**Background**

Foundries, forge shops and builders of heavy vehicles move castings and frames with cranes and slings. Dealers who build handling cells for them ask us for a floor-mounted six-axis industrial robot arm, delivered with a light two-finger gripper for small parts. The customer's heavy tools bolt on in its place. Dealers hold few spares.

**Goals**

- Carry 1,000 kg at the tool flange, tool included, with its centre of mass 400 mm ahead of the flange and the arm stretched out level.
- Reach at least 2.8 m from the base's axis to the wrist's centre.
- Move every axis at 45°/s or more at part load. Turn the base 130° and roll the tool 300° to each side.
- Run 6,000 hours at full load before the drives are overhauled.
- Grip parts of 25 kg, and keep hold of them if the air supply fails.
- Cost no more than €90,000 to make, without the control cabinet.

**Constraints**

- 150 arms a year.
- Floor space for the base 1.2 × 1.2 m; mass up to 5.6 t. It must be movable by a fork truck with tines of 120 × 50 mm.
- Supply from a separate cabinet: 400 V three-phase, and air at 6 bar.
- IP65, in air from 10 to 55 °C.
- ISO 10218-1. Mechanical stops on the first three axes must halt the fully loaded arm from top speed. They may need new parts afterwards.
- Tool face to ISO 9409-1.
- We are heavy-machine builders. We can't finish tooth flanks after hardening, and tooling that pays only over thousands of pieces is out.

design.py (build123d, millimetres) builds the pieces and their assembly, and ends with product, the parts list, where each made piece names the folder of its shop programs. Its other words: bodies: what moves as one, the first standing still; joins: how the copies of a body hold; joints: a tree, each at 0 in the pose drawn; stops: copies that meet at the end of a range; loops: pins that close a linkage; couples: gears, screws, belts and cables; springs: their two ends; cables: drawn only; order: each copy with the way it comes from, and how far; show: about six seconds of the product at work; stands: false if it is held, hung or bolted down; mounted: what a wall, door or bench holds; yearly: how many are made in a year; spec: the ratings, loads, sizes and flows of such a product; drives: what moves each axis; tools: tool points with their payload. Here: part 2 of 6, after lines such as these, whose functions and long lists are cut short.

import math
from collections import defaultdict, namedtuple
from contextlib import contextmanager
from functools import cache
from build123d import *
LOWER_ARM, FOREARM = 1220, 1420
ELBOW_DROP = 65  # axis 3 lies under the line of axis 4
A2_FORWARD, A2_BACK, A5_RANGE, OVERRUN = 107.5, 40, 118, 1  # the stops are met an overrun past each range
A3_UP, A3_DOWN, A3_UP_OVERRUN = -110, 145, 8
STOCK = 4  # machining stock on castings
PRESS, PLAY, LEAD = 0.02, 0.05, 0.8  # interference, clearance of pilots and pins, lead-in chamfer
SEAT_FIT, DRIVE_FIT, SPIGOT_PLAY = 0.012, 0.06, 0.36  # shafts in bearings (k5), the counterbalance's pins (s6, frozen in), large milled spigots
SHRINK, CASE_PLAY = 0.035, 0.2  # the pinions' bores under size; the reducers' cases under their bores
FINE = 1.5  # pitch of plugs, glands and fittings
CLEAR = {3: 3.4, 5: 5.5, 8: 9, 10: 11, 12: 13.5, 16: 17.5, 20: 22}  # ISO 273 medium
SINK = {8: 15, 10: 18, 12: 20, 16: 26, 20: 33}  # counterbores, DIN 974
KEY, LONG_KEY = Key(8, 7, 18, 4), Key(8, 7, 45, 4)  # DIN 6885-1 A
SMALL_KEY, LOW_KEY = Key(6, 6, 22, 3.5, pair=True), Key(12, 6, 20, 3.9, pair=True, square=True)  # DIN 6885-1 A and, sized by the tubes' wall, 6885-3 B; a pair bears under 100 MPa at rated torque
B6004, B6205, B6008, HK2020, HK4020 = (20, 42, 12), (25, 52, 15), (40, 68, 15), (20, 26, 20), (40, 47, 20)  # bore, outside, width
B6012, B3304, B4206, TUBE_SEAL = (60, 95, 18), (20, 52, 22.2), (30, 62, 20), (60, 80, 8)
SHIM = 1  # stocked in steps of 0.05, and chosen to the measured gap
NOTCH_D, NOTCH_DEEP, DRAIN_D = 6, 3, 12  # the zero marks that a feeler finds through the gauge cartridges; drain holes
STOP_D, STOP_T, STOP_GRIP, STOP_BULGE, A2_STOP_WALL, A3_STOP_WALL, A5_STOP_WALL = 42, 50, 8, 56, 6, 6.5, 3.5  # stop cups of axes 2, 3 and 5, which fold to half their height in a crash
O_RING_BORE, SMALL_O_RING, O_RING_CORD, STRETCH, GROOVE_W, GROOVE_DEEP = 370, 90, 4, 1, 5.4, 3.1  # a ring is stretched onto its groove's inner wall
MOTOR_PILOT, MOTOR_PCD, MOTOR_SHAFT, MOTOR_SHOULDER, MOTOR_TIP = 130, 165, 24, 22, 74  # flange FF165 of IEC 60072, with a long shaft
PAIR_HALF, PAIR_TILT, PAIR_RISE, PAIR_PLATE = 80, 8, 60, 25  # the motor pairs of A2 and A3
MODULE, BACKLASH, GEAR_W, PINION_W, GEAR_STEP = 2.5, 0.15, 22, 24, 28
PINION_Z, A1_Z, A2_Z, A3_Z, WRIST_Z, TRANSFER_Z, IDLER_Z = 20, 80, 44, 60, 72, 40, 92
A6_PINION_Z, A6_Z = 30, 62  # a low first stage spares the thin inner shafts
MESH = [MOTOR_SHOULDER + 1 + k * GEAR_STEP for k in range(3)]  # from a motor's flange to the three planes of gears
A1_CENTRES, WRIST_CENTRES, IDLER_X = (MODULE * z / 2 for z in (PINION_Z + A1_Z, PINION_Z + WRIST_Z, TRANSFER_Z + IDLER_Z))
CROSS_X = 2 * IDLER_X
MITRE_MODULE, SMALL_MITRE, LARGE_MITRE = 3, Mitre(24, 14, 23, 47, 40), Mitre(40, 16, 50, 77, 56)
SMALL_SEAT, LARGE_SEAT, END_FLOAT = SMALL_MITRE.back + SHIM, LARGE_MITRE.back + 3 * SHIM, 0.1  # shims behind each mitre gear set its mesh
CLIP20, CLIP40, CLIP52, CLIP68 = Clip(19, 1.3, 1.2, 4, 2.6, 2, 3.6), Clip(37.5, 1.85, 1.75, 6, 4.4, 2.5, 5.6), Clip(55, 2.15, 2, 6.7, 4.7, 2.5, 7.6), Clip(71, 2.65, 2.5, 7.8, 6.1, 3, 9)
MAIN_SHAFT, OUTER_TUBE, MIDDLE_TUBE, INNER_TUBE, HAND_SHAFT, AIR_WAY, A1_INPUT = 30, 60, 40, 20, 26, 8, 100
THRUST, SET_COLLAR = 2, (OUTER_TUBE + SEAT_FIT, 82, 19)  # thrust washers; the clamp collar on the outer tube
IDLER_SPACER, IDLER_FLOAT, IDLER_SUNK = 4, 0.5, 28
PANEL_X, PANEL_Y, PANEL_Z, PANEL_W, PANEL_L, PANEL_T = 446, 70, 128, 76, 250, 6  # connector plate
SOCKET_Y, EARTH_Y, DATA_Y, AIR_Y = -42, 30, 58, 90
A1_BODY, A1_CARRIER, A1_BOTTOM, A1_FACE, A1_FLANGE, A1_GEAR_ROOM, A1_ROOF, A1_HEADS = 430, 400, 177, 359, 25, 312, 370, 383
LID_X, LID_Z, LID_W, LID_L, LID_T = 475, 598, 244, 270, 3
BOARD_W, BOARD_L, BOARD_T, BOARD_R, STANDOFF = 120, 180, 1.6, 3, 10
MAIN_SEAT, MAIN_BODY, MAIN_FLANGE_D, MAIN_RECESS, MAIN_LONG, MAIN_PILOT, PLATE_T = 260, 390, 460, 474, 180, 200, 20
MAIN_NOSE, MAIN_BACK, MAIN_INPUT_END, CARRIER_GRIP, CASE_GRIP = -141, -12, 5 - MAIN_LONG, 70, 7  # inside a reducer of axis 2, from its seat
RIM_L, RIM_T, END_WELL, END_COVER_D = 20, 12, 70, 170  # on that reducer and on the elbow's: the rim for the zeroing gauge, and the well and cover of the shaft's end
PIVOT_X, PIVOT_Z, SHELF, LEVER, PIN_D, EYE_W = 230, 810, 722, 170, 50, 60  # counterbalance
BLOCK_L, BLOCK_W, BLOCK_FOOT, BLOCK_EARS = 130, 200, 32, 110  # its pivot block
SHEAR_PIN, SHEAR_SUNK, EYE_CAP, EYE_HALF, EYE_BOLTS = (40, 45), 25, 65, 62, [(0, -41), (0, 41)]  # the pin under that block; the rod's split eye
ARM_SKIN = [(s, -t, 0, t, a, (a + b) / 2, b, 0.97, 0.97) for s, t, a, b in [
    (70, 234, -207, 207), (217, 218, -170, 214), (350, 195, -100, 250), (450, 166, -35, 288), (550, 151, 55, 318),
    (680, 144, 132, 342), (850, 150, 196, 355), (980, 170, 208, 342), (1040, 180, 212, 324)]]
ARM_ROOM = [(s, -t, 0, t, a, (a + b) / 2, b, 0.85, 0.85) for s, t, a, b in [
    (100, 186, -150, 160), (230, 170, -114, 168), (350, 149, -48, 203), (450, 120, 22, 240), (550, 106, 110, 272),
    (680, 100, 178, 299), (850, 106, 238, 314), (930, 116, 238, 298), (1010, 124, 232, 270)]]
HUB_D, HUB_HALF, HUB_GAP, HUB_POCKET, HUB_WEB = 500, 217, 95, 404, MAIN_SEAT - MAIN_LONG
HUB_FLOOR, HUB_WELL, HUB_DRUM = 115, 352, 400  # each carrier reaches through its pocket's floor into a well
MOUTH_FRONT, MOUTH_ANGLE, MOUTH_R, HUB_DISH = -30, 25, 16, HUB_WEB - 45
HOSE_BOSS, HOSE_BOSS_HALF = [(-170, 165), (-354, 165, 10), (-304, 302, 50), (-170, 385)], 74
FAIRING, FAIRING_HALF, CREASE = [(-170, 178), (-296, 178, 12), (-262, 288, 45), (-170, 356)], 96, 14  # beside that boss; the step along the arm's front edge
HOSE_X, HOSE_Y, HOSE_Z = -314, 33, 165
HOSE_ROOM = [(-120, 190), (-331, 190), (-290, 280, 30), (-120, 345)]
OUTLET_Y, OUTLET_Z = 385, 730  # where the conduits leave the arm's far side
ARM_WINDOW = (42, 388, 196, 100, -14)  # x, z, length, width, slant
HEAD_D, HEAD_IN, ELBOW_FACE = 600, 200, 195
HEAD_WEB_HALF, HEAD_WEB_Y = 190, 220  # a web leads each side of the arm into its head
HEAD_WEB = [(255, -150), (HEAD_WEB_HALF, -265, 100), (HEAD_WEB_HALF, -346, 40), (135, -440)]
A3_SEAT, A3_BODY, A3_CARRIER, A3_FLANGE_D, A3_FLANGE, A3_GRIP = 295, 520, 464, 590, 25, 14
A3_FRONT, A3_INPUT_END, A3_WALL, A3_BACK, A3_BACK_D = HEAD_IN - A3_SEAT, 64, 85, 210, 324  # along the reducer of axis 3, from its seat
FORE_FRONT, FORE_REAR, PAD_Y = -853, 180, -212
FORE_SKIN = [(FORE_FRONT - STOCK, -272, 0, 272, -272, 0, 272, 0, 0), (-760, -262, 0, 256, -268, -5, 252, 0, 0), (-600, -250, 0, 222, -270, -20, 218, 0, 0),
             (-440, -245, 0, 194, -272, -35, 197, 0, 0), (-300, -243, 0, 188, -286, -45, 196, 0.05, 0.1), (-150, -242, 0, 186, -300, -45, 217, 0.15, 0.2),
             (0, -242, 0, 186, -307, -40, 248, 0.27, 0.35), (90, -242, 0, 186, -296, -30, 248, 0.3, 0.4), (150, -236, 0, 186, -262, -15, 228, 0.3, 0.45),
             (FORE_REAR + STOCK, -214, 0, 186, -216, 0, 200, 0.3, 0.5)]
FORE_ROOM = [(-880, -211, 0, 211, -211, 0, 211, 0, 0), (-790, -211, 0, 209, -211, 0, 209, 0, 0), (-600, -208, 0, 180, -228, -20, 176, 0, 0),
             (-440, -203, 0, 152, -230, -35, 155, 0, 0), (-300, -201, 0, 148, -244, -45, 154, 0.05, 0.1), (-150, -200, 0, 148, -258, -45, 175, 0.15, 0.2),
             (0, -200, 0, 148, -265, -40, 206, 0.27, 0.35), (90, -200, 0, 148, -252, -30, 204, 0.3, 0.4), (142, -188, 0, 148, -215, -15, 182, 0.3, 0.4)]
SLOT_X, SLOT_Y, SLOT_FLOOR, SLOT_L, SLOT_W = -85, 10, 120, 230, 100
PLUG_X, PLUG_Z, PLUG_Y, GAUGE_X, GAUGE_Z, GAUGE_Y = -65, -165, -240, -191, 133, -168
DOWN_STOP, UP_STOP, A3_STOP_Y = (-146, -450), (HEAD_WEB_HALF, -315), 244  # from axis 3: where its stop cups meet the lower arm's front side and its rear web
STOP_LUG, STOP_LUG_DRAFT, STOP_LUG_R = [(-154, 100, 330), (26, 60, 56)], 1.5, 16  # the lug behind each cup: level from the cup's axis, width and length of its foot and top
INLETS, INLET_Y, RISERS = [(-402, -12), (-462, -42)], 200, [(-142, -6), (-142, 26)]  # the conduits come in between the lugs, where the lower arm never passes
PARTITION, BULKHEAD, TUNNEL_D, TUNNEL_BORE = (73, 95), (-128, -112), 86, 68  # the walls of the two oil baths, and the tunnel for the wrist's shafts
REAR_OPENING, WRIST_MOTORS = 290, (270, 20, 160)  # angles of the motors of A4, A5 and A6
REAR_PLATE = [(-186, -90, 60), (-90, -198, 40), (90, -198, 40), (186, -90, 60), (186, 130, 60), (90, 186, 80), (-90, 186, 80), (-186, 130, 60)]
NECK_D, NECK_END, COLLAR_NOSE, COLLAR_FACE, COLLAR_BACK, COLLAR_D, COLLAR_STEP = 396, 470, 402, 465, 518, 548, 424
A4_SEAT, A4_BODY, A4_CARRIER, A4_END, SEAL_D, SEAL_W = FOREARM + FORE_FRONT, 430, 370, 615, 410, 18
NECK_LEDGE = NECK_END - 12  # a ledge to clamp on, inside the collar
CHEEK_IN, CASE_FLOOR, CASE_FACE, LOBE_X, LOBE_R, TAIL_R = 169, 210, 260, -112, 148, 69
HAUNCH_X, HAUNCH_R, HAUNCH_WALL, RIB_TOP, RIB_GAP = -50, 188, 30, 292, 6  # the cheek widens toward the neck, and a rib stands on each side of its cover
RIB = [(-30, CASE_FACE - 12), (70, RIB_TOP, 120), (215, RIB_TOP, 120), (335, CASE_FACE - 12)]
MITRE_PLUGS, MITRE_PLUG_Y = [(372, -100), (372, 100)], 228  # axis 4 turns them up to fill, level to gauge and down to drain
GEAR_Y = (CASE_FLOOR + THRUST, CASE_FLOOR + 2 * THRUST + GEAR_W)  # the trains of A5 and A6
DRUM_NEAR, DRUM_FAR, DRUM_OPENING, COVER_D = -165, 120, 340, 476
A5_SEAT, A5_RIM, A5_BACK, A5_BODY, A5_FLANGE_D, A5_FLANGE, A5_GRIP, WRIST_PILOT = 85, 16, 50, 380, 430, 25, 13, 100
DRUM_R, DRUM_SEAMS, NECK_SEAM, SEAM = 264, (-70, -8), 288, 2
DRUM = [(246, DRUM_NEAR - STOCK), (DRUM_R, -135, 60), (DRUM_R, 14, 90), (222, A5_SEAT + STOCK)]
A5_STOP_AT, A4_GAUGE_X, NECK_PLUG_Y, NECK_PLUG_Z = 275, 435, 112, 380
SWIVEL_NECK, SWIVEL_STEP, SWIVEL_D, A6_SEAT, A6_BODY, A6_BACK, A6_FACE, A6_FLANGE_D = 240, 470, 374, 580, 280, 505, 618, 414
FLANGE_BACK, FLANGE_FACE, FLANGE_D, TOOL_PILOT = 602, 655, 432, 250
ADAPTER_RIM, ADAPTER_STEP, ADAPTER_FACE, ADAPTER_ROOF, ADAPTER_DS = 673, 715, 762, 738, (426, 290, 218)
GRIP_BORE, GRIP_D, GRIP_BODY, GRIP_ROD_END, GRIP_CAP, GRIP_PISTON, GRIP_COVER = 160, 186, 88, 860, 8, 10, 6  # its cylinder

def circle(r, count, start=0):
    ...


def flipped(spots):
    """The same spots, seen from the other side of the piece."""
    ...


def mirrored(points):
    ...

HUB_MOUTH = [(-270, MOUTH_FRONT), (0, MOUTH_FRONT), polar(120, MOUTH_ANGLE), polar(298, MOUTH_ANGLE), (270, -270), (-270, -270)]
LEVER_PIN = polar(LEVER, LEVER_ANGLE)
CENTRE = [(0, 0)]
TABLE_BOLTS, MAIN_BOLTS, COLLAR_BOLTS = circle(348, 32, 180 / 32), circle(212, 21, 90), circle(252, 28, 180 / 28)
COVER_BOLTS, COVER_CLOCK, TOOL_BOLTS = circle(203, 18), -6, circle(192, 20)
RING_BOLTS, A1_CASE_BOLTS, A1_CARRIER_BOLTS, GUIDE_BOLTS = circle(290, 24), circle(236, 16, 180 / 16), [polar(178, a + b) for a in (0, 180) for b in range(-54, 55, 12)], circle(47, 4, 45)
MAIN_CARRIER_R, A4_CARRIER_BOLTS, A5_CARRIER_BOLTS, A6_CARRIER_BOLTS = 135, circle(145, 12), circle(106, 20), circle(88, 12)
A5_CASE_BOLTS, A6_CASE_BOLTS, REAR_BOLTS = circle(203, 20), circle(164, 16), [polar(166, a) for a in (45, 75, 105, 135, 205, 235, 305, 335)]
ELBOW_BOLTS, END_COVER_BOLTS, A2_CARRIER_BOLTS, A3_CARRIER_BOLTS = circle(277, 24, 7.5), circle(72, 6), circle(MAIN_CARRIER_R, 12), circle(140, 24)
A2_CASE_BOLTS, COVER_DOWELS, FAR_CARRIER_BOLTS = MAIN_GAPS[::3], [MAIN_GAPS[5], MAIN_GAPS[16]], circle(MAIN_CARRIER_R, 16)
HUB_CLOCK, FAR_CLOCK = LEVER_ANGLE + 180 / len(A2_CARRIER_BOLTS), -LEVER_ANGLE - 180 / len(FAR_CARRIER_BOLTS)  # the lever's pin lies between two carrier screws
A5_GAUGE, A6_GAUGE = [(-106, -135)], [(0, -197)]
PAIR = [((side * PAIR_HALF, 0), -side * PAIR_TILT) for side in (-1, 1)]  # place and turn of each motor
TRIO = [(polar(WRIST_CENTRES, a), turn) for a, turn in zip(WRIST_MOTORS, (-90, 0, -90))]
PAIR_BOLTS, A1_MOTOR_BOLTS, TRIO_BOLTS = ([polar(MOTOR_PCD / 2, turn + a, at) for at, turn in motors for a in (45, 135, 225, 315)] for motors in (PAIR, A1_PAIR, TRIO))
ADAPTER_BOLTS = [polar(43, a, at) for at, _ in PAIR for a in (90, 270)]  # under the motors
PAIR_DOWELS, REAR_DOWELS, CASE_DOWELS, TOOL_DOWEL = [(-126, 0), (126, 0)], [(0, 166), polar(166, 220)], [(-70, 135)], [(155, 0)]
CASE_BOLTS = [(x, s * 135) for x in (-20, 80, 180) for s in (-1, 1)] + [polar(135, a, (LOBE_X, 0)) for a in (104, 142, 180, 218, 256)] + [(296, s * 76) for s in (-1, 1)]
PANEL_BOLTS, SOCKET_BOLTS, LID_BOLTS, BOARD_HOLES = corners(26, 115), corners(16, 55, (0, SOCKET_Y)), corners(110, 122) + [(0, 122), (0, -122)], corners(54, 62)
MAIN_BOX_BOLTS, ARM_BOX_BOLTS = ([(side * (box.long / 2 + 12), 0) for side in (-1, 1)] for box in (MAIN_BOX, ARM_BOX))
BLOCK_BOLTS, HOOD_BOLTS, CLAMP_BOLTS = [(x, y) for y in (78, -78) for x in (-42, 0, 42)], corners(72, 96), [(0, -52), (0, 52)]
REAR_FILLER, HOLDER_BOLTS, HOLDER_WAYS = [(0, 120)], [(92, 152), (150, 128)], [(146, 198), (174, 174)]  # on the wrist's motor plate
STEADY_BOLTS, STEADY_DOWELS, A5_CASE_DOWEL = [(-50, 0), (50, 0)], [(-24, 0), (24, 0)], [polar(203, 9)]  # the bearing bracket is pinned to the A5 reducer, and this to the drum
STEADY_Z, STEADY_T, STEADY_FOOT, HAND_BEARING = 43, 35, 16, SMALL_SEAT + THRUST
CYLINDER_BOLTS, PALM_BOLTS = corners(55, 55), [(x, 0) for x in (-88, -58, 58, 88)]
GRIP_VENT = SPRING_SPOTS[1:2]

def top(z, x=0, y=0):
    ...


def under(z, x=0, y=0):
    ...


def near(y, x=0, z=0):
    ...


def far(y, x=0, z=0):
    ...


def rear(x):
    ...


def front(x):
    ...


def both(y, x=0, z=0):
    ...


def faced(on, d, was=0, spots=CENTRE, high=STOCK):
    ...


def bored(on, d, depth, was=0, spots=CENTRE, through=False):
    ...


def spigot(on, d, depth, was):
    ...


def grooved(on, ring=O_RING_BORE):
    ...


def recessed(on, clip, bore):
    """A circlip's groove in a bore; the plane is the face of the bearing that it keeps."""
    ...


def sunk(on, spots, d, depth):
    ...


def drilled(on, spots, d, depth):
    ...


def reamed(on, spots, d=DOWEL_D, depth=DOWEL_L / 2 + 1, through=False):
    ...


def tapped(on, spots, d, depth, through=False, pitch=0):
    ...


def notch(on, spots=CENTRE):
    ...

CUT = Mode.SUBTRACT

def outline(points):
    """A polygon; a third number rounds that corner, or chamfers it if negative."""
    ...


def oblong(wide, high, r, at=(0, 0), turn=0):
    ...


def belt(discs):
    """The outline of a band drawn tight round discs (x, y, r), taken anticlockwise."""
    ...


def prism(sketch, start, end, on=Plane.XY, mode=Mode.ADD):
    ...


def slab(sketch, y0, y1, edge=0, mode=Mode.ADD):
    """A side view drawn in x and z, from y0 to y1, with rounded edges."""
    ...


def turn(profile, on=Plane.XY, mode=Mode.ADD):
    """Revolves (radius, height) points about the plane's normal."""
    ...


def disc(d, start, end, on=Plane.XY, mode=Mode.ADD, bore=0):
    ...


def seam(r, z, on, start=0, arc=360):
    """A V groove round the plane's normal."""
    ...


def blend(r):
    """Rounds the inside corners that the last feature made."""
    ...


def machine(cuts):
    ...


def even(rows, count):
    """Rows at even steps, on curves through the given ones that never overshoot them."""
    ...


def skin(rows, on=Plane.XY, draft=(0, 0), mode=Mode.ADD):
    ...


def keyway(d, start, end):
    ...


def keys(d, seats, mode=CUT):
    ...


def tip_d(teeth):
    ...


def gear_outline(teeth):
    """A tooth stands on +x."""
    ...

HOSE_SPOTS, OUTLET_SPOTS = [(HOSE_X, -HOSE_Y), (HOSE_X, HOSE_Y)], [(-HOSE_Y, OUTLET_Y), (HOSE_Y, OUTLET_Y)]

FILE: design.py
ARM_CUTS = [
    *[faced(on, HUB_D + 2, HUB_POCKET - 4) for on in both(HUB_HALF)],
    *[faced(on, HUB_POCKET - 10, HUB_WELL - 12) for on in both(HUB_FLOOR)],
    *[bored(on, HUB_POCKET, HUB_HALF - HUB_FLOOR, HUB_POCKET - 2 * STOCK) for on in both(HUB_HALF)],
    *[faced(on, HUB_WELL - 10, MAIN_PILOT - 12) for on in both(HUB_WEB)],
    *[bored(on, HUB_WELL, HUB_FLOOR - HUB_WEB, HUB_WELL - 2 * STOCK) for on in both(HUB_FLOOR)],
    *[bored(on, MAIN_PILOT, 10, MAIN_PILOT - 2 * STOCK) for on in both(HUB_WEB)],
    *[tapped(on, circle(MAIN_CARRIER_R, len(bolts), clock), 20, 34) for on, bolts, clock in zip(both(HUB_WEB), (A2_CARRIER_BOLTS, FAR_CARRIER_BOLTS), (HUB_CLOCK, FAR_CLOCK))],
    *[bored(on, PIN_D, HUB_FLOOR - EYE_W / 2 - 1, PIN_D - 10, through=True) for on in both(HUB_FLOOR, *LEVER_PIN)],
    faced(far(A3_SEAT, 0, LOWER_ARM), A3_FLANGE_D + 2, A3_BODY - 12),
    bored(far(A3_SEAT, 0, LOWER_ARM), A3_BODY, A3_SEAT - HEAD_IN, A3_BODY - 2 * STOCK, through=True),
    tapped(far(A3_SEAT, 0, LOWER_ARM), ELBOW_BOLTS, 16, 40),
    tapped(under(HOSE_Z), HOSE_SPOTS, 25, 25, through=True),  # M25 x 1.5, EN 60423
    tapped(top(OUTLET_Z), OUTLET_SPOTS, 25, 25, through=True),
]


@cache
def lower_arm_outside():
    with BuildPart() as outlet:
        prism(outline([(285, OUTLET_Z - 210), (422, OUTLET_Z - 100, 40), (422, OUTLET_Z, 10), (285, OUTLET_Z)]), -HOSE_BOSS_HALF, HOSE_BOSS_HALF, rear(0))
        fillet([e for face in outlet.faces().filter_by(Axis.X) for e in face.edges()], 8)
    with BuildPart() as part:
        skin(ARM_SKIN, draft=(0, 0.02))
        slab(outline(HOSE_BOSS), -HOSE_BOSS_HALF, HOSE_BOSS_HALF, 9)
        blend(12)
        slab(outline(FAIRING), -FAIRING_HALF, FAIRING_HALF, 9)
        loft([top(s, x, y) * outline([(-30, -30), (CREASE + 4, -30), (CREASE, CREASE + 6, 3), (-30, CREASE + 10)]) for s, x, _, _, y, *_ in even(ARM_SKIN, 2 * len(ARM_SKIN))], mode=CUT)
        disc(HUB_D, -HUB_HALF - STOCK, HUB_HALF + STOCK, far(0))
        turn([(0, HEAD_IN), (HEAD_D / 2, HEAD_IN, 8), (HEAD_D / 2, A3_SEAT + STOCK), (0, A3_SEAT + STOCK)], far(0, 0, LOWER_ARM))
        slab(Pos(0, LOWER_ARM) * outline(mirrored(HEAD_WEB)), HEAD_WEB_Y, A3_SEAT + STOCK)
        add(outlet.part)
    return part.part


@cache
def lower_arm_hollow():
    x, z, long, wide, slant = ARM_WINDOW
    with BuildPart() as part:
        skin(ARM_ROOM)
        disc(HEAD_D + 60, HEAD_IN, 360, far(0, 0, LOWER_ARM), CUT)
        disc(40, LOWER_ARM - HEAD_D / 2 - 50, LOWER_ARM, top(0, 0, 260))  # it holds the core's end
        for on in both(HUB_GAP):
            disc(HUB_D - 24, 0, 200, on, CUT)
        disc(HUB_D - 84, -HUB_DISH, HUB_DISH, far(0))
        slab(outline(HUB_MOUTH), -HUB_GAP, HUB_GAP, MOUTH_R)
        for on in both(HUB_DISH):  # the webs that the reducers bear on
            turn([(0, 0), (HUB_DRUM / 2 - 2, 0, 10), (HUB_DRUM / 2, HUB_GAP - HUB_DISH), (0, HUB_GAP - HUB_DISH)], on, CUT)
        for on in both(EYE_W / 2 + 1, *LEVER_PIN):  # bosses beside the counterbalance's eye
            turn([(0, 0), (37, 0, 3), (37, HUB_GAP), (0, HUB_GAP)], on, CUT)
        disc(PIN_D - 10, -HUB_FLOOR - 10, HUB_FLOOR + 10, far(0, *LEVER_PIN))
        pilot, well, pocket = (d / 2 - STOCK for d in (MAIN_PILOT, HUB_WELL, HUB_POCKET))
        for on in both(STOCK):
            turn([(0, 0), (pilot, 0), (pilot, HUB_WEB), (well, HUB_WEB), (well, HUB_FLOOR), (pocket, HUB_FLOOR), (pocket, HUB_HALF + 8), (0, HUB_HALF + 8)], on)
        land, recess = A3_BODY / 2 - STOCK, HEAD_D / 2 + 4
        turn([(0, HEAD_IN - 5), (land, HEAD_IN - 5), (land, A3_SEAT + STOCK), (recess, A3_SEAT + STOCK), (recess + 2, 360), (0, 360)], far(0, 0, LOWER_ARM))
        slab(outline(HOSE_ROOM), -52, 52)
        prism(outline([(245, OUTLET_Z - 214), (402, OUTLET_Z - 88, 20), (402, OUTLET_Z - 25), (245, OUTLET_Z - 25)]), -52, 52, rear(0))
        slab(oblong(long, wide, wide / 2 - 1, (x, z), slant), -135, 60)
    return part.part


def make_lower_arm():
    with BuildPart() as part:
        add(lower_arm_outside())
        add(lower_arm_hollow(), mode=CUT)
        for on in both(HUB_HALF):
            disc(HUB_POCKET, 0, 2 * STOCK, on, CUT)
        machine(ARM_CUTS)
    return part.part


def pair_outline(more=0):
    """The arched plate under a pair of motors."""
    return outline([(-146 - more, -86 - more, 18 + more), (0, -94 - more, 200), (146 + more, -86 - more, 18 + more), (168 + more, 66 + more, 18 + more),
                    (0, 92 + more, 400), (-168 - more, 66 + more, 18 + more)])


PAD = near(PAD_Y, 0, PAIR_RISE - ELBOW_DROP)
PAD_WALL, BEAD_W, BEAD_HIGH = 42, 13, 35
A3_STOPS = [Pos(0, 0, -ELBOW_DROP) * Rot(0, angle - 90, 0) * Pos(x + side * STOP_T, A3_STOP_Y, z) * Rot(0, -side * 90, 0) * Rot(-STOP_LUG_DRAFT, 0, 0)
            for side, angle, (x, z) in ((-1, A3_DOWN + OVERRUN, DOWN_STOP), (1, A3_UP - A3_UP_OVERRUN, UP_STOP))]

FORE_CUTS = [
    faced(front(FORE_FRONT), COLLAR_D + 4, 410),
    bored(front(FORE_FRONT), A4_BODY, A4_END - A4_SEAT + 4, 416),
    tapped(front(FORE_FRONT), COLLAR_BOLTS, 12, 24),
    faced(rear(FORE_REAR), 500, REAR_OPENING - 10),
    tapped(rear(FORE_REAR), REAR_BOLTS, 10, 25),
    reamed(rear(FORE_REAR), REAR_DOWELS),
    faced(far(ELBOW_FACE, 0, -ELBOW_DROP), 350, 180),
    bored(far(ELBOW_FACE, 0, -ELBOW_DROP), MAIN_PILOT, 10, MAIN_PILOT - 2 * STOCK),
    tapped(far(ELBOW_FACE, 0, -ELBOW_DROP), A3_CARRIER_BOLTS, 20, 34),
    *[tapped(Plane(stop), CENTRE, 10, 25) for stop in A3_STOPS],
    faced(far(INLET_Y), 62, spots=flipped(INLETS)),
    tapped(far(INLET_Y), flipped(INLETS), 25, 70, through=True),  # M25 x 1.5, EN 60423
    drilled(top(SLOT_FLOOR), RISERS, 22, 28),
    bored(rear(PARTITION[1]), B6012[1] - PRESS, B6012[2], TUNNEL_BORE),
    bored(rear(PARTITION[1] - B6012[2]), TUBE_SEAL[1], TUBE_SEAL[2] + 1, TUNNEL_BORE),
    bored(PAD, 60, PAD_WALL, spots=[at for at, _ in PAIR], through=True),
    bored(near(PAD_Y, 0, -ELBOW_DROP), B6205[1] - PRESS, B6205[2]),
    bored(near(PAD_Y + B6205[2], 0, -ELBOW_DROP), 44, PAD_WALL - B6205[2], through=True),
    tapped(PAD, ADAPTER_BOLTS, 10, 25),
    reamed(PAD, PAIR_DOWELS),
    faced(near(PLUG_Y, PLUG_X, PLUG_Z), 62, high=10),
    tapped(near(PLUG_Y, PLUG_X, PLUG_Z), CENTRE, 16, 90, True, FINE),
    sunk(near(GAUGE_Y - 45, GAUGE_X, GAUGE_Z), CENTRE, 22, 45),
    tapped(near(GAUGE_Y, GAUGE_X, GAUGE_Z), CENTRE, 8, 12),
    tapped(top(SLOT_FLOOR, SLOT_X, SLOT_Y), ARM_BOX_BOLTS, 10, 17),
]


@cache
def forearm_outside():
    with BuildPart() as bead:  # round the motors' plate
        prism(pair_outline(BEAD_W), -30, BEAD_HIGH, PAD)
        fillet(bead.edges().group_by(Axis.Y)[0], 7)
    with BuildPart() as lug:
        loft([far(level) * oblong(wide, long, 8, (0, long / 2)) for level, wide, long in STOP_LUG])
    with BuildPart() as part:
        skin(FORE_SKIN, rear(0))
        add([stop * lug.part for stop in A3_STOPS])
        blend(STOP_LUG_R)
        turn([(0, 110), (173, 110), (170, ELBOW_FACE + STOCK), (0, ELBOW_FACE + STOCK)], far(0, 0, -ELBOW_DROP))
        for inlet in INLETS:
            turn([(0, 150), (29, 150), (27, INLET_Y + STOCK), (0, INLET_Y + STOCK)], far(0, *inlet))
        add(bead.part)
        turn([(0, -40), (30, -40), (27, STOCK), (0, STOCK)], near(PLUG_Y, PLUG_X, PLUG_Z))
    return part.part


@cache
def forearm_hollow():
    with BuildPart() as part:
        skin(FORE_ROOM, rear(0))
        prism(pair_outline(4), -PAD_WALL, 0, PAD, CUT)
        prism(oblong(SLOT_L + 40, SLOT_W + 40, 60, (SLOT_X, SLOT_Y)), SLOT_FLOOR - 28, 260, mode=CUT)
        for start, end in (PARTITION, BULKHEAD):
            disc(700, start, end, rear(0), CUT)
        turn([(0, BULKHEAD[1]), (TUNNEL_D / 2, BULKHEAD[1]), (TUNNEL_D / 2, PARTITION[0] - 26), (TUNNEL_D / 2 + 18, PARTITION[0]), (0, PARTITION[0])], rear(0), CUT)
        disc(TUNNEL_BORE, BULKHEAD[0], PARTITION[1], rear(0))
        rear_pinion = PAD.shift_origin(PAD.from_local_coords(PAIR[1][0]))
        disc(94, -PAD_WALL - 56, 0, rear_pinion, CUT)  # the partition bulges round it, and is relieved for its gear
        disc(66, -PAD_WALL - 42, -PAD_WALL, rear_pinion)
        disc(tip_d(A3_Z) + 10, PAD_Y + PAD_WALL, PAD_Y + PAD_WALL + 84, far(0, 0, -ELBOW_DROP))
        disc(REAR_OPENING, 130, FORE_REAR + 20, rear(0))
        disc(tip_d(A6_PINION_Z) + 10, 130, FORE_REAR + 20, rear(0).shift_origin((0, *TRIO[2][0])))
        prism(oblong(100, 150, 12, (147, -ELBOW_DROP)), PARTITION[1], PARTITION[1] + 16, rear(0), CUT)  # and steps back behind the elbow's opening
        disc(MAIN_PILOT - 2 * STOCK, 112, ELBOW_FACE + 15, far(0, 0, -ELBOW_DROP))
        prism(oblong(SLOT_L, SLOT_W, 40, (SLOT_X, SLOT_Y)), SLOT_FLOOR, 265)
        prism(pair_outline(-2), STOCK, 40, PAD)
    return part.part


def make_forearm():
    with BuildPart() as part:
        add(forearm_outside())
        add(forearm_hollow(), mode=CUT)
        prism(pair_outline(2), 0, 40, PAD, CUT)
        machine(FORE_CUTS)
    return part.part


def cheek_outline(more=0):
    return belt([(LOBE_X, 0, LOBE_R + more), (IDLER_X, 0, LOBE_R + more), (CROSS_X, 0, TAIL_R + more), (IDLER_X, 0, LOBE_R + more)])


def haunch_outline(less=0):
    return belt([(HAUNCH_X, 0, LOBE_R - 6 - less), (IDLER_X, 0, HAUNCH_R - less), (CROSS_X, 0, TAIL_R - 6 - less), (IDLER_X, 0, HAUNCH_R - less)])


HAND_AT_ENDS = [Plane(Rot(0, side * (A5_RANGE + 6) - 90, 0)) for side in (-1, 1)]  # the neck is relieved for it
A5_STOPS = [Rot(0, side * (A5_RANGE + OVERRUN) - 90, 0) * Pos(side * (SWIVEL_NECK / 2 + STOP_T), 0, A5_STOP_AT) * Rot(0, -side * 90, 0) for side in (-1, 1)]
CROSS_BORE = bored(far(CASE_FLOOR, CROSS_X), B6008[1] - PRESS, CASE_FLOOR - LARGE_SEAT, 60)
WRIST_CUTS = [
    faced(rear(NECK_END), A4_CARRIER + 4, 180),
    bored(rear(NECK_END), MAIN_PILOT, 10, MAIN_PILOT - 2 * STOCK),
    tapped(rear(NECK_END), A4_CARRIER_BOLTS, 20, 34),
    faced(near(CHEEK_IN), 280, 80),
    bored(near(CHEEK_IN), WRIST_PILOT, 10, WRIST_PILOT - 2 * STOCK),
    drilled(near(CHEEK_IN), A5_CARRIER_BOLTS, CLEAR[16], CASE_FLOOR - CHEEK_IN),
    sunk(far(CASE_FLOOR), A5_CARRIER_BOLTS, SINK[16], 19),
    faced(far(CASE_FLOOR, IDLER_X), 72),
    faced(far(CASE_FLOOR, CROSS_X), 94, 48),
    bored(far(CASE_FLOOR, IDLER_X), B4206[0] - PRESS, IDLER_SUNK),
    CROSS_BORE,
    tapped(far(CASE_FACE), CASE_BOLTS, 10, 24),
    reamed(far(CASE_FACE), CASE_DOWELS),
    *[tapped(Plane(stop), CENTRE, 10, 25) for stop in A5_STOPS],
    faced(far(MITRE_PLUG_Y), 50, spots=MITRE_PLUGS),
    tapped(far(MITRE_PLUG_Y), MITRE_PLUGS, 16, 20, pitch=FINE),
    drilled(far(MITRE_PLUG_Y), MITRE_PLUGS, DRAIN_D, MITRE_PLUG_Y - 100),
    drilled(far(CASE_FACE), A5_GAUGE, CLEAR[8], CASE_FACE - CHEEK_IN),
    notch(far(NECK_D / 2, A4_GAUGE_X)),
]


@cache
def wrist_body_outside():
    with BuildPart() as ribs:
        slab(haunch_outline(), CASE_FLOOR, RIB_TOP)
        slab(cheek_outline(RIB_GAP), CASE_FACE - 4, RIB_TOP + 10, 5, CUT)
        prism(outline([(RIB[0][0], CASE_FLOOR), *RIB, (RIB[-1][0], CASE_FLOOR)]), -HAUNCH_R - 1, HAUNCH_R + 1, mode=Mode.INTERSECT)
    with BuildPart() as part:
        turn([(0, 150), (NECK_D / 2, 150), (NECK_D / 2, NECK_LEDGE), (A4_CARRIER / 2, NECK_LEDGE, 3), (A4_CARRIER / 2, NECK_END + STOCK), (0, NECK_END + STOCK)], rear(0))
        seam(NECK_D / 2, NECK_SEAM, rear(0), 80, 200)
        slab(haunch_outline(), 0, CASE_FACE - 4, 10)
        add(ribs.part)
        slab(cheek_outline(), CHEEK_IN + 3, CASE_FACE + STOCK, 3)
        turn([(0, -220), (268, -220), (268, 15, 90), (188, CHEEK_IN + 3, 30), (0, CHEEK_IN + 3)], far(0), CUT)  # room for the drum
        prism(outline([(HAUNCH_X - LOBE_R, -10), (130, -10), (130, CHEEK_IN - 1), (70, CHEEK_IN + 3), (HAUNCH_X - LOBE_R, CHEEK_IN + 3)]), -HAUNCH_R - 1, HAUNCH_R + 1, mode=CUT)  # and for the hand's neck
        for on in HAND_AT_ENDS:
            disc(SWIVEL_NECK + 8, 100, 500, on, CUT)
        for stop in A5_STOPS:
            turn([(0, 0), (STOP_BULGE / 2, 0, 4), (STOP_BULGE / 2 + 2, 80), (0, 80)], Plane(stop), CUT)
        disc(272, CHEEK_IN - STOCK, CASE_FLOOR, far(0))
        for spot in MITRE_PLUGS:
            turn([(0, 140), (24, 140), (21, MITRE_PLUG_Y + STOCK), (0, MITRE_PLUG_Y + STOCK)], far(0, *spot))
    return part.part


@cache
def wrist_body_hollow():
    with BuildPart() as case:  # the gear case in the cheek
        slab(belt([(LOBE_X, 0, 122), (IDLER_X, 0, 122)]), CASE_FLOOR - 3, CASE_FACE + 12)
        disc(114, CASE_FLOOR - 3, CASE_FACE + 12, far(0, CROSS_X))
        for x, d in ((IDLER_X, 64), (CROSS_X, 88)):
            disc(d, -10, STOCK, far(CASE_FLOOR, x), CUT)
    with BuildPart() as part:  # the room of the mitre gears
        turn([(0, 200), (152, 200), (152, NECK_END - 46, 15), (0, NECK_END - 46)], rear(0))
        slab(haunch_outline(HAUNCH_WALL), 0, CHEEK_IN - 5, 15)
        turn([(0, -220), (292, -220), (292, 15), (264, 42), (250, 110), (222, CHEEK_IN), (222, 220), (0, 220)], far(0), CUT)
        for on in HAND_AT_ENDS:
            disc(SWIVEL_NECK + 56, 150, 500, on, CUT)
        for stop in A5_STOPS:
            turn([(0, -40), (STOP_BULGE / 2 + 18, -40, 14), (STOP_BULGE / 2 + 18, STOP_T), (0, STOP_T)], Plane(stop), CUT)
        disc(800, CHEEK_IN, 220, far(0, CROSS_X), CUT)
        disc(104, LARGE_SEAT - 6, 220, far(0, CROSS_X), CUT)
        disc(MAIN_PILOT - 2 * STOCK, NECK_END - 60, NECK_END + 15, rear(0))
        disc(60, 60, CASE_FACE, far(0, CROSS_X))
        disc(WRIST_PILOT - 2 * STOCK, CHEEK_IN - 12, CASE_FACE, far(0))
        add(case.part)
    return part.part


def make_wrist_body():
    with BuildPart() as part:
        add(wrist_body_outside())
        add(wrist_body_hollow(), mode=CUT)
        slab(cheek_outline(4), CASE_FACE, CASE_FACE + 2 * STOCK, mode=CUT)
        machine(WRIST_CUTS)
    return part.part


SWIVEL_CUTS = [
    faced(near(DRUM_NEAR), 504, 320),
    bored(near(DRUM_NEAR), DRUM_OPENING, 10, DRUM_OPENING - 2 * STOCK),
    tapped(Plane(near(DRUM_NEAR).location * Rot(0, 0, COVER_CLOCK)), COVER_BOLTS, 20, 25),
    faced(far(A5_SEAT), A5_FLANGE_D + 24, A5_BODY - 12),
    bored(far(A5_SEAT), A5_BODY, A5_SEAT - A5_RIM + 2, A5_BODY - 2 * STOCK, through=True),
    tapped(far(A5_SEAT), A5_CASE_BOLTS, 12, 30),
    reamed(far(A5_SEAT), A5_CASE_DOWEL),
    sunk(far(SWIVEL_NECK / 2, 0, NECK_PLUG_Z), CENTRE, 36, SWIVEL_NECK / 2 - NECK_PLUG_Y),
    tapped(far(NECK_PLUG_Y, 0, NECK_PLUG_Z), CENTRE, 16, 32, True, FINE),
    faced(top(A6_SEAT), SWIVEL_D + 4, 260),
    bored(top(A6_SEAT), A6_BODY, A6_SEAT - A6_BACK + 2, A6_BODY - 2 * STOCK),
    tapped(top(A6_SEAT), A6_CASE_BOLTS, 12, 28),
]


@cache
def swivel_housing_outside():
    with BuildPart() as part:
        turn([(0, DRUM[0][1]), *DRUM, (0, DRUM[-1][1])], far(0))
        turn([(0, 150), (SWIVEL_NECK / 2 - 2, 150), (SWIVEL_NECK / 2, SWIVEL_STEP - 8, 14), (SWIVEL_D / 2, SWIVEL_STEP, 16), (SWIVEL_D / 2, A6_SEAT + STOCK), (0, A6_SEAT + STOCK)])
        blend(14)
        for y in DRUM_SEAMS:
            seam(DRUM_R, y, far(0), -58, 296)
    return part.part


@cache
def swivel_housing_hollow():
    mouth, land, recess, nose = DRUM_OPENING / 2 - STOCK, A5_BODY / 2 - STOCK, A5_FLANGE_D / 2 + 13, A6_BODY / 2 - STOCK
    with BuildPart() as part:
        turn([(0, DRUM_NEAR - 15), (mouth, DRUM_NEAR - 15), (mouth, DRUM_NEAR + 40), (228, DRUM_NEAR + 40, 20), (228, 5, 40), (206, A5_SEAT - 45, 10), (land, A5_SEAT - 45),
              (land, A5_SEAT + STOCK), (recess, A5_SEAT + STOCK), (recess + 2, DRUM_FAR + 12), (0, DRUM_FAR + 12)], far(0))
        turn([(0, 205), (30, 205), (82, 290), (82, SWIVEL_STEP + 5, 20), (nose, A6_BACK - 6, 4), (nose, A6_SEAT + 15), (0, A6_SEAT + 15)])
        prism(outline([(66, 22, 8), (-66, 22, 8), (-66, -30, 8), (-34, -79, 20), (34, -79, 20), (66, -30, 8)]), 170, 295)
    return part.part


def make_swivel_housing():
    with BuildPart() as part:
        add(swivel_housing_outside())
        add(swivel_housing_hollow(), mode=CUT)
        machine(SWIVEL_CUTS)
    return part.part


COLLAR_T, COLLAR_HIGH, COLLAR_CORE = COLLAR_BACK - COLLAR_FACE, COLLAR_BACK - COLLAR_NOSE, 390
A4_GAUGE = rear(COLLAR_STEP / 2 + 1.1).shift_origin((COLLAR_STEP / 2 + 1.1, 0, COLLAR_BACK - A4_GAUGE_X))
COLLAR_CUTS = [
    faced(under(0), COLLAR_D + 12, 380),
    bored(under(0), A4_BODY, 10, 390),
    bored(under(10), SEAL_D, SEAL_W, 390),
    *[bored(on, NECK_D + 6, (COLLAR_HIGH - 10 - SEAL_W) / 2, 388, through=True) for on in (under(10 + SEAL_W), top(COLLAR_HIGH))],
    faced(top(COLLAR_T), COLLAR_D + 12, COLLAR_STEP + 24),
    drilled(under(0), COLLAR_BOLTS, CLEAR[12], COLLAR_T),
    tapped(A4_GAUGE, CENTRE, 8, 18, through=True),
]


def collar_casting():
    with BuildPart() as part:
        turn([(COLLAR_CORE / 2, -STOCK), (COLLAR_D / 2 + 1, -STOCK), (COLLAR_D / 2, COLLAR_T + STOCK, 7), (COLLAR_STEP / 2 + 1.5, COLLAR_T + STOCK, 6), (COLLAR_STEP / 2, COLLAR_HIGH, 4), (COLLAR_CORE / 2 + 2.5, COLLAR_HIGH)])
    return part.part


def make_collar():
    with BuildPart() as part:
        add(collar_casting())
        machine(COLLAR_CUTS)
    return part.part


WRIST_COVER_CUTS = [
    faced(under(-6), DRUM_OPENING + 14, 290),
    spigot(under(-6), DRUM_OPENING - SPIGOT_PLAY, 6, COVER_D + 4),
    grooved(under(0)),
    drilled(under(0), COVER_BOLTS, CLEAR[20], PLATE_T + 2),
    sunk(top(PLATE_T + 2), COVER_BOLTS, 38, 2),
]


def wrist_cover_outside():
    return turned([(0, -6 - STOCK), (DRUM_OPENING / 2 + 3, -6 - STOCK), (DRUM_OPENING / 2 + 5, -STOCK), (COVER_D / 2 + 1, -STOCK), (COVER_D / 2, PLATE_T + 2, 10),
                   (172, PLATE_T + 2, 6), (160, PLATE_T + 14, 12), (70, PLATE_T + 22, 900), (0, PLATE_T + 22)])


def wrist_cover_hollow():
    return turned([(0, 24), (150, 14, 8), (155, -16), (0, -16)])


def make_wrist_cover():
    with BuildPart() as part:
        add(wrist_cover_outside())
        add(wrist_cover_hollow(), mode=CUT)
        machine(WRIST_COVER_CUTS)
    return part.part


# ================================================================ plates and blocks
# The reducers come sealed and filled; the gears outside them run in closed baths, half full of ISO VG 150 oil. Faces too narrow for an O-ring (motor adapters,
# wrist motor plate, gear case cover, reducer flanges, shims) get anaerobic flange sealant, which is not drawn
def plate(sketch, start, end, cuts):
    with BuildPart() as part:
        prism(sketch, start, end)
        machine(cuts)
    return part.part


def round_outline(d, bore=0):
    with BuildSketch(mode=Mode.PRIVATE) as sketch:
        Circle(d / 2)
        if bore:
            Circle(bore / 2, mode=CUT)
    return sketch.sketch


def shim_outline(d, bore, bolts, hole):
    with BuildSketch(mode=Mode.PRIVATE) as sketch:
        add(round_outline(d, bore))
        with Locations(*bolts):
            Circle(hole / 2, mode=CUT)
    return sketch.sketch


A1_SHIM, A2_SHIM = (A1_CARRIER - 2, A1_GEAR_ROOM + 2, A1_CARRIER_BOLTS, CLEAR[16]), (MAIN_FLANGE_D, MAIN_BODY + 1, MAIN_BOLTS + A2_CASE_BOLTS, CLEAR[12])


def make_a1_shim():
    return plate(shim_outline(*A1_SHIM), 0, SHIM, [])


def make_a2_shim():
    return plate(shim_outline(*A2_SHIM), 0, SHIM, [])


COVER_CUTS = [grooved(under(0)), drilled(top(PLATE_T), MAIN_BOLTS, CLEAR[12], PLATE_T), reamed(under(0), flipped(COVER_DOWELS))]
A2_PLUGS, OIL_WAYS = [(45, -110), (172, -15)], [((45, -110), 44), ((137, -15), 60)]  # behind the motors: the drain, and the filler at the oil's level; their ways to the gears' well
SHOULDER_CUTS = COVER_CUTS + [
    tapped(top(PLATE_T), A2_PLUGS, 16, PLATE_T, True, FINE),
    *[sunk(under(0), flipped([spot]), d, 4) for spot, d in [*OIL_WAYS, (A2_PLUGS[1], 22)]],
    bored(top(PLATE_T), B6205[1] - PRESS, B6205[2]),
    bored(top(PLATE_T - B6205[2]), 44, PLATE_T - B6205[2], through=True),
    bored(top(PLATE_T), 60, PLATE_T, spots=[at for at, _ in PAIR], through=True),
    tapped(top(PLATE_T), ADAPTER_BOLTS, 10, PLATE_T, through=True),
    reamed(top(PLATE_T), PAIR_DOWELS),
]
DRAIN = [(0, END_WELL / 2 - 9)]  # the axis turns it down to drain the well
END_COVER_CUTS = [grooved(under(0), SMALL_O_RING), drilled(top(PLATE_T), END_COVER_BOLTS, CLEAR[10], PLATE_T), tapped(top(PLATE_T), DRAIN, 16, PLATE_T, True, FINE)]


def make_shoulder_plate():
    return plate(round_outline(MAIN_FLANGE_D), 0, PLATE_T, SHOULDER_CUTS)


def make_gear_cover():  # over the shaft's end, at shoulder and elbow
    return plate(round_outline(END_COVER_D), 0, PLATE_T, END_COVER_CUTS)


PAIR_CUTS = [
    bored(top(PAIR_PLATE), MOTOR_PILOT, 5, spots=[at for at, _ in PAIR]),
    bored(top(PAIR_PLATE - 5), 60, PAIR_PLATE - 5, spots=[at for at, _ in PAIR], through=True),
    tapped(top(PAIR_PLATE), PAIR_BOLTS, 10, PAIR_PLATE, through=True),
    drilled(top(PAIR_PLATE), ADAPTER_BOLTS, CLEAR[10], PAIR_PLATE),
    sunk(top(PAIR_PLATE - 5), ADAPTER_BOLTS, SINK[10], 10),
    sunk(under(0), [(0, 0), (0, PAIR_RISE)], 44, 1),  # clears the bearing's inner ring, on A2 and on A3
    reamed(top(PAIR_PLATE), PAIR_DOWELS, depth=PAIR_PLATE, through=True),
]


def make_motor_adapter():
    return plate(pair_outline(), 0, PAIR_PLATE, PAIR_CUTS)


REAR_PLATE_CUTS = [
    bored(under(0), B6004[1] - PRESS, B6004[2]),
    sunk(under(B6004[2]), CENTRE, 34, 1),  # clears the inner ring
    tapped(top(PLATE_T), CENTRE, 12, PLATE_T - B6004[2] - 1, True, FINE),
    bored(under(0), MOTOR_PILOT, PLATE_T, spots=flipped([at for at, _ in TRIO]), through=True),
    reamed(under(0), flipped(REAR_DOWELS), depth=PLATE_T, through=True),
    tapped(top(PLATE_T), TRIO_BOLTS, 10, PLATE_T, through=True),
    tapped(top(PLATE_T), HOLDER_BOLTS, 5, 12),
    tapped(top(PLATE_T), REAR_FILLER, 16, PLATE_T, True, FINE),
    drilled(top(PLATE_T), REAR_BOLTS, CLEAR[10], PLATE_T),
    sunk(top(PLATE_T), REAR_BOLTS, SINK[10], 11),
]


def make_wrist_motor_plate():
    return plate(outline(REAR_PLATE), 0, PLATE_T, REAR_PLATE_CUTS)


IDLER_ROOF = IDLER_SPACER - THRUST + IDLER_FLOAT
CASE_COVER_CUTS = [
    bored(under(0), B6004[1] - PRESS, B6004[2], spots=[(0, 0), (CROSS_X, 0)]),
    sunk(under(B6004[2]), [(0, 0), (CROSS_X, 0)], 34, 1),  # clears the inner rings
    tapped(top(PLATE_T), [(0, 0), (CROSS_X, 0)], 12, PLATE_T - B6004[2] - 1, True, FINE),
    sunk(under(0), [(IDLER_X, 0)], 46, IDLER_ROOF),
    bored(under(IDLER_ROOF), B4206[0] + PLAY, 13 - IDLER_ROOF, spots=[(IDLER_X, 0)]),
    tapped(top(PLATE_T), A5_GAUGE, 8, PLATE_T, through=True),
    reamed(under(0), flipped(CASE_DOWELS)),
    drilled(under(0), CASE_BOLTS, CLEAR[10], PLATE_T),
    tapped(under(0), [(LOBE_X, -100)], 16, PLATE_T, True, FINE),
]


def make_gear_case_cover():
    return plate(cheek_outline(), 0, PLATE_T, CASE_COVER_CUTS)


FLANGE_CUTS = [
    bored(under(FLANGE_BACK), 356, A6_FACE - FLANGE_BACK),
    bored(under(A6_FACE), WRIST_PILOT, FLANGE_FACE - A6_FACE, through=True),
    bored(top(FLANGE_FACE), TOOL_PILOT, 6),  # pilot, dowel and screw circle after ISO 9409-1, in the maker's own size
    reamed(top(FLANGE_FACE), TOOL_DOWEL),
    notch(under(FLANGE_BACK), A6_GAUGE),
    tapped(top(FLANGE_FACE), TOOL_BOLTS, 12, 26),
    drilled(top(FLANGE_FACE - 6), A6_CARRIER_BOLTS, CLEAR[16], FLANGE_FACE - A6_FACE - 6),
    sunk(top(FLANGE_FACE - 6), A6_CARRIER_BOLTS, SINK[16], 17),
]
FLANGE_RINGS, RING_W, RING_DEEP = (FLANGE_BACK + 10, FLANGE_FACE - 8), 2, 1.5


def make_tool_flange():
    with BuildPart() as part:
        disc(FLANGE_D, FLANGE_BACK, FLANGE_FACE)
        for z in FLANGE_RINGS:
            disc(FLANGE_D, z, z + RING_W, mode=CUT, bore=FLANGE_D - 2 * RING_DEEP)
        machine(FLANGE_CUTS)
    return part.part


ADAPTER_CUTS = [
    spigot(under(FLANGE_FACE - 5), TOOL_PILOT - SPIGOT_PLAY, 5, ADAPTER_DS[0] + 8),
    bored(under(FLANGE_FACE - 5), GRIP_D + 4, ADAPTER_ROOF - FLANGE_FACE + 5),  # room for the gripper's cylinder
    reamed(under(FLANGE_FACE), TOOL_DOWEL, depth=ADAPTER_RIM - FLANGE_FACE, through=True),
    spigot(top(ADAPTER_FACE), ADAPTER_DS[2], ADAPTER_FACE - ADAPTER_STEP, ADAPTER_DS[0] + 8),
    spigot(top(ADAPTER_STEP), ADAPTER_DS[1], ADAPTER_STEP - ADAPTER_RIM, ADAPTER_DS[0] + 8),
    drilled(top(ADAPTER_RIM), TOOL_BOLTS, CLEAR[12], ADAPTER_RIM - FLANGE_FACE),
    drilled(top(ADAPTER_FACE), CENTRE, 22, ADAPTER_FACE - ADAPTER_ROOF),
    tapped(top(ADAPTER_FACE), GRIP_VENT, 8, ADAPTER_FACE - ADAPTER_ROOF, through=True),  # the springs' room breathes here
    drilled(top(ADAPTER_FACE), CYLINDER_BOLTS, CLEAR[10], ADAPTER_FACE - ADAPTER_ROOF),
    sunk(top(ADAPTER_FACE), CYLINDER_BOLTS, SINK[10], 11),
    tapped(top(ADAPTER_FACE), PALM_BOLTS, 10, 17),
]


def make_gripper_adapter():
    return plate(round_outline(ADAPTER_DS[0]), FLANGE_FACE - 5, ADAPTER_FACE, ADAPTER_CUTS)


PANEL_PORTS = [tapped(top(PANEL_T), [(0, DATA_Y)], 25, PANEL_T, True), tapped(top(PANEL_T), [(0, AIR_Y)], 12, PANEL_T, True, FINE), tapped(top(PANEL_T), [(0, EARTH_Y)], 8, PANEL_T, True),
               tapped(top(PANEL_T), SOCKET_BOLTS, 5, PANEL_T, True)]

def connector_plate_outline():
    with BuildSketch(mode=Mode.PRIVATE) as sketch:
        RectangleRounded(PANEL_W, PANEL_L, 10)
        with Locations(*PANEL_BOLTS):
            Circle(3, mode=CUT)
        add(oblong(28, 90, 5, (0, SOCKET_Y)), mode=CUT)
    return sketch.sketch


def make_connector_plate():
    return plate(connector_plate_outline(), 0, PANEL_T, PANEL_PORTS)


LID_STUDS = [tapped(top(LID_T), BOARD_HOLES, 3, LID_T, True)]


def box_lid_outline():
    with BuildSketch(mode=Mode.PRIVATE) as sketch:
        RectangleRounded(LID_W, LID_L, 12)
        with Locations(*LID_BOLTS, *HOOD_BOLTS):
            Circle(3, mode=CUT)
    return sketch.sketch


def make_box_lid():
    return plate(box_lid_outline(), 0, LID_T, LID_STUDS)


def make_resolver_board():
    return plate(oblong(BOARD_W, BOARD_L, BOARD_R), 0, BOARD_T, [drilled(top(BOARD_T), BOARD_HOLES, 3.2, BOARD_T)])


BLOCK_EYE, BLOCK_EAR = PIVOT_Z - SHELF, 56
BLOCK_TOP = BLOCK_EYE + 46
EAR = [(-BLOCK_EAR, 0), (BLOCK_EAR, 0), (BLOCK_EAR, BLOCK_TOP, 45), (-BLOCK_EAR, BLOCK_TOP, 45)]
BLOCK_CUTS = [
    drilled(top(BLOCK_FOOT), BLOCK_BOLTS, CLEAR[20], BLOCK_FOOT),
    bored(under(0), SHEAR_PIN[0] + PLAY, SHEAR_PIN[1] - SHEAR_SUNK + 0.5),
    bored(far(BLOCK_EARS / 2, 0, BLOCK_EYE), PIN_D, BLOCK_EARS, through=True),
]


def make_pivot_block():
    with BuildPart() as part:
        Box(BLOCK_L, BLOCK_W, BLOCK_FOOT, align=(Align.CENTER, Align.CENTER, Align.MIN))
        for y in (-BLOCK_EARS / 2, EYE_W / 2 + 1):
            slab(outline(EAR), y, y + (BLOCK_EARS - EYE_W) / 2 - 1)
        machine(BLOCK_CUTS)
    return part.part


STEADY = [(-62, A5_BACK), (62, A5_BACK), (62, A5_BACK - STEADY_FOOT), (34, A5_BACK - STEADY_FOOT, 6.5), (34, -34, 30), (-34, -34, 30), (-34, A5_BACK - STEADY_FOOT, 6.5), (-62, A5_BACK - STEADY_FOOT)]
STEADY_SEAT = HAND_BEARING - STEADY_Z + B3304[2]
STEADY_CUTS = [bored(under(0), B3304[1] - PRESS, STEADY_SEAT), bored(under(STEADY_SEAT), 44, STEADY_T - STEADY_SEAT, through=True), recessed(under(HAND_BEARING - STEADY_Z), CLIP52, B3304[1])]
STEADY_HOLES = [drilled(far(A5_BACK, 0, STEADY_T / 2), STEADY_BOLTS, CLEAR[10], STEADY_FOOT), reamed(far(A5_BACK, 0, STEADY_T / 2), STEADY_DOWELS)]


def make_bearing_bracket():
    return plate(outline(STEADY), 0, STEADY_T, STEADY_CUTS + STEADY_HOLES)


def turned(profile, cuts=(), d=0, seats=()):
    with BuildPart() as part:
        turn(profile)
        machine(cuts)
        keys(d, seats)
    return part.part


Gear = namedtuple("Gear", "teeth bore wide hub_d hub lip", defaults=(GEAR_W, 0, 0, 0))  # the hub lies below z = 0; lip: the bore of a shoulder for a bearing
PINION, LONG_PINION = Gear(PINION_Z, MOTOR_SHAFT - SHRINK, PINION_W, 40, GEAR_STEP), Gear(PINION_Z, MOTOR_SHAFT - SHRINK, PINION_W, 40, 2 * GEAR_STEP)
A6_PINION = PINION._replace(teeth=A6_PINION_Z)
A1_GEAR, A2_GEAR, A3_GEAR = Gear(A1_Z, A1_INPUT), Gear(A2_Z, MAIN_SHAFT), Gear(A3_Z, MAIN_SHAFT, GEAR_W, 56, 30)
A4_GEAR = Gear(WRIST_Z, OUTER_TUBE, GEAR_W, 73, 4)
# These two go on when the mitre gears are already in mesh: they slide over their keys by hand, and are bonded with retaining compound.
A5_GEAR, A6_GEAR = Gear(WRIST_Z, MIDDLE_TUBE + PLAY, GEAR_W, 56, 5), Gear(A6_Z, INNER_TUBE + PLAY, GEAR_W, 36, GEAR_STEP - GEAR_W - THRUST - SHIM - END_FLOAT)
A5_TRANSFER, A6_TRANSFER, IDLER = Gear(TRANSFER_Z, MIDDLE_TUBE, GEAR_W, 50, THRUST), Gear(TRANSFER_Z, INNER_TUBE), Gear(IDLER_Z, B4206[1] - PRESS, lip=54)
LIP = GEAR_W - B4206[2]


def spur_gear(gear, keyed=True):
    with BuildPart() as part:
        prism(gear_outline(gear.teeth), 0, gear.wide)
        if gear.hub:
            turn([(0, 0), (gear.hub_d / 2, 0), (gear.hub_d / 2, -gear.hub, -0.5), (0, -gear.hub)])
        r = gear.bore / 2
        foot = [(r, LIP), (gear.lip / 2, LIP), (gear.lip / 2, 0)] if gear.lip else [(r, LEAD - gear.hub), (r + LEAD, -gear.hub)]
        turn([(0, gear.wide), (r + LEAD, gear.wide), (r, gear.wide - LEAD), *foot, (0, -gear.hub)], mode=CUT)
        if keyed:
            keyway(gear.bore, -gear.hub, gear.wide)
    return part.part


def make_pinion():  # warmed to 160 C and drawn on by the centre thread of the motor's shaft, which is not drawn
    return spur_gear(PINION)


def make_long_pinion():
    return spur_gear(LONG_PINION)


def make_a6_pinion():
    return spur_gear(A6_PINION)


def make_a1_gear():
    return spur_gear(A1_GEAR)


def make_a2_gear():
    return spur_gear(A2_GEAR)


def make_a3_gear():
    return spur_gear(A3_GEAR)


def make_a4_gear():
    return spur_gear(A4_GEAR)


def make_a5_gear():
    return spur_gear(A5_GEAR)


def make_a6_gear():
    return spur_gear(A6_GEAR)


def make_a5_transfer_gear():
    return spur_gear(A5_TRANSFER)


def make_a6_transfer_gear():
    return spur_gear(A6_TRANSFER)


def make_idler_gear():
    return spur_gear(IDLER, keyed=False)


def stepped(start, steps):
    """A shaft's profile from (diameter, where that step ends); outer corners have a lead-in."""
    profile, last = [(0, start)], 0
    for k, (d, end) in enumerate(steps):
        after = steps[k + 1][0] if k + 1 < len(steps) else 0
        profile += [(d / 2, start, -LEAD) if d > last else (d / 2, start), (d / 2, end, -LEAD) if d > after else (d / 2, end)]
        start, last = end, d
    return [*profile, (0, start)]


# Both main shafts lie along y, with z = y.
A3_INPUT = (ELBOW_FACE - A3_SEAT + 5, A3_INPUT_END)
A2_MOTOR_Y, A3_MOTOR_Y = -(MAIN_SEAT + 2 * PLATE_T + PAIR_PLATE), PAD_Y - PAIR_PLATE
A2_GEAR_Y, A3_GEAR_Y, A2_SHAFT_END, A3_SHAFT_END = A2_MOTOR_Y + MESH[1], A3_MOTOR_Y + MESH[2], MAIN_SEAT + MAIN_BACK, A3_SEAT + A3_INPUT[1]
A2_SHAFT = stepped(A2_MOTOR_Y + PAIR_PLATE + 1, [(B6205[0] + SEAT_FIT, A2_MOTOR_Y + PAIR_PLATE + B6205[2]), (MAIN_SHAFT + 2 * PRESS, A2_GEAR_Y + GEAR_W), (36, -A2_SHAFT_END), (MAIN_SHAFT - PLAY, A2_SHAFT_END)])
A3_SHAFT = stepped(PAD_Y + 1, [(B6205[0] + SEAT_FIT, PAD_Y + B6205[2]), (MAIN_SHAFT + 2 * PRESS, A3_GEAR_Y + GEAR_W + A3_GEAR.hub), (36, A3_SEAT + A3_INPUT[0]), (MAIN_SHAFT - PLAY, A3_SHAFT_END)])
A2_KEYS = [(KEY, A2_GEAR_Y + GEAR_W / 2), (LONG_KEY, 45 - A2_SHAFT_END), (LONG_KEY, A2_SHAFT_END - 65)]
A3_KEYS = [(LONG_KEY, A3_GEAR_Y + (GEAR_W + A3_GEAR.hub) / 2), (LONG_KEY, A3_SHAFT_END - 65)]
A2_END_HOLE, A3_END_HOLE = (tapped(top(z), CENTRE, 10, 30) for z in (A2_SHAFT_END, A3_SHAFT_END))


def make_a2_shaft():
    return turned(A2_SHAFT, [A2_END_HOLE], MAIN_SHAFT, A2_KEYS)


def make_a3_shaft():
    return turned(A3_SHAFT, [A3_END_HOLE], MAIN_SHAFT, A3_KEYS)


# Ground tubes; z is the distance from the apex of their mitre gear. The inner ones turn round the gripper's air pipes.
Tube = namedtuple("Tube", "d bore start end keys seats clips", defaults=((),))  # seats: the ground bore for a needle bearing, and the ends that have one; clips: each with the face that it keeps
TRIO_X = FORE_REAR + PLATE_T
TRIO_Z = FOREARM + TRIO_X - CROSS_X
LARGE_KEY_Z, SMALL_KEY_Z = (LARGE_MITRE.front + LARGE_MITRE.back) / 2, (SMALL_MITRE.front + SMALL_MITRE.back) / 2
A4_TUBE = Tube(OUTER_TUBE, 46, A4_SEAT - 23 - CROSS_X, TRIO_Z - MESH[2], [(LOW_KEY, A4_SEAT + 10 - CROSS_X), (LOW_KEY, TRIO_Z - MESH[2] - GEAR_W / 2)], (HK4020[1], ["end"]))
A5_TUBE = Tube(MIDDLE_TUBE, 25, LARGE_MITRE.front, TRIO_Z - MESH[1], [(LOW_KEY, LARGE_KEY_Z), (LOW_KEY, TRIO_Z - MESH[1] - GEAR_W / 2)], (HK2020[1], ["start", "end"]), [(CLIP40, LARGE_SEAT + B6008[2])])
A6_TUBE = Tube(INNER_TUBE, AIR_WAY, SMALL_MITRE.front, TRIO_Z - PLATE_T + B6004[2] - 1, [(SMALL_KEY, SMALL_KEY_Z), (SMALL_KEY, TRIO_Z - MESH[0] - GEAR_W / 2 - 2)], (0, []), [(CLIP20, TRIO_Z - MESH[0])])
CROSS_TUBE = Tube(INNER_TUBE, AIR_WAY, SMALL_MITRE.front, CASE_FACE + B6004[2] - 1, [(SMALL_KEY, SMALL_KEY_Z), (SMALL_KEY, GEAR_Y[1] + GEAR_W / 2)], (0, []))
HAND_STEPS = [(INNER_TUBE + SEAT_FIT, HAND_BEARING + B3304[2]), (HAND_SHAFT, A6_BACK - 3), (INNER_TUBE - PLAY, A6_SEAT)]  # its shoulder bears on its bearing; the reducer slides onto its end
HAND_KEYS = [(SMALL_KEY, SMALL_KEY_Z), (SMALL_KEY, A6_SEAT - 20)]
SLEEVE = Tube(MIDDLE_TUBE, 25, LARGE_MITRE.front, GEAR_Y[0] + GEAR_W, [(LOW_KEY, LARGE_KEY_Z), (LOW_KEY, GEAR_Y[0] + GEAR_W / 2)], (HK2020[1], ["start", "end"]))


def tube_seats(tube):
    return [(tube.start, tube.start + HK2020[2] + 1) if end == "start" else (tube.end - HK2020[2] - 1, tube.end) for end in tube.seats[1]]
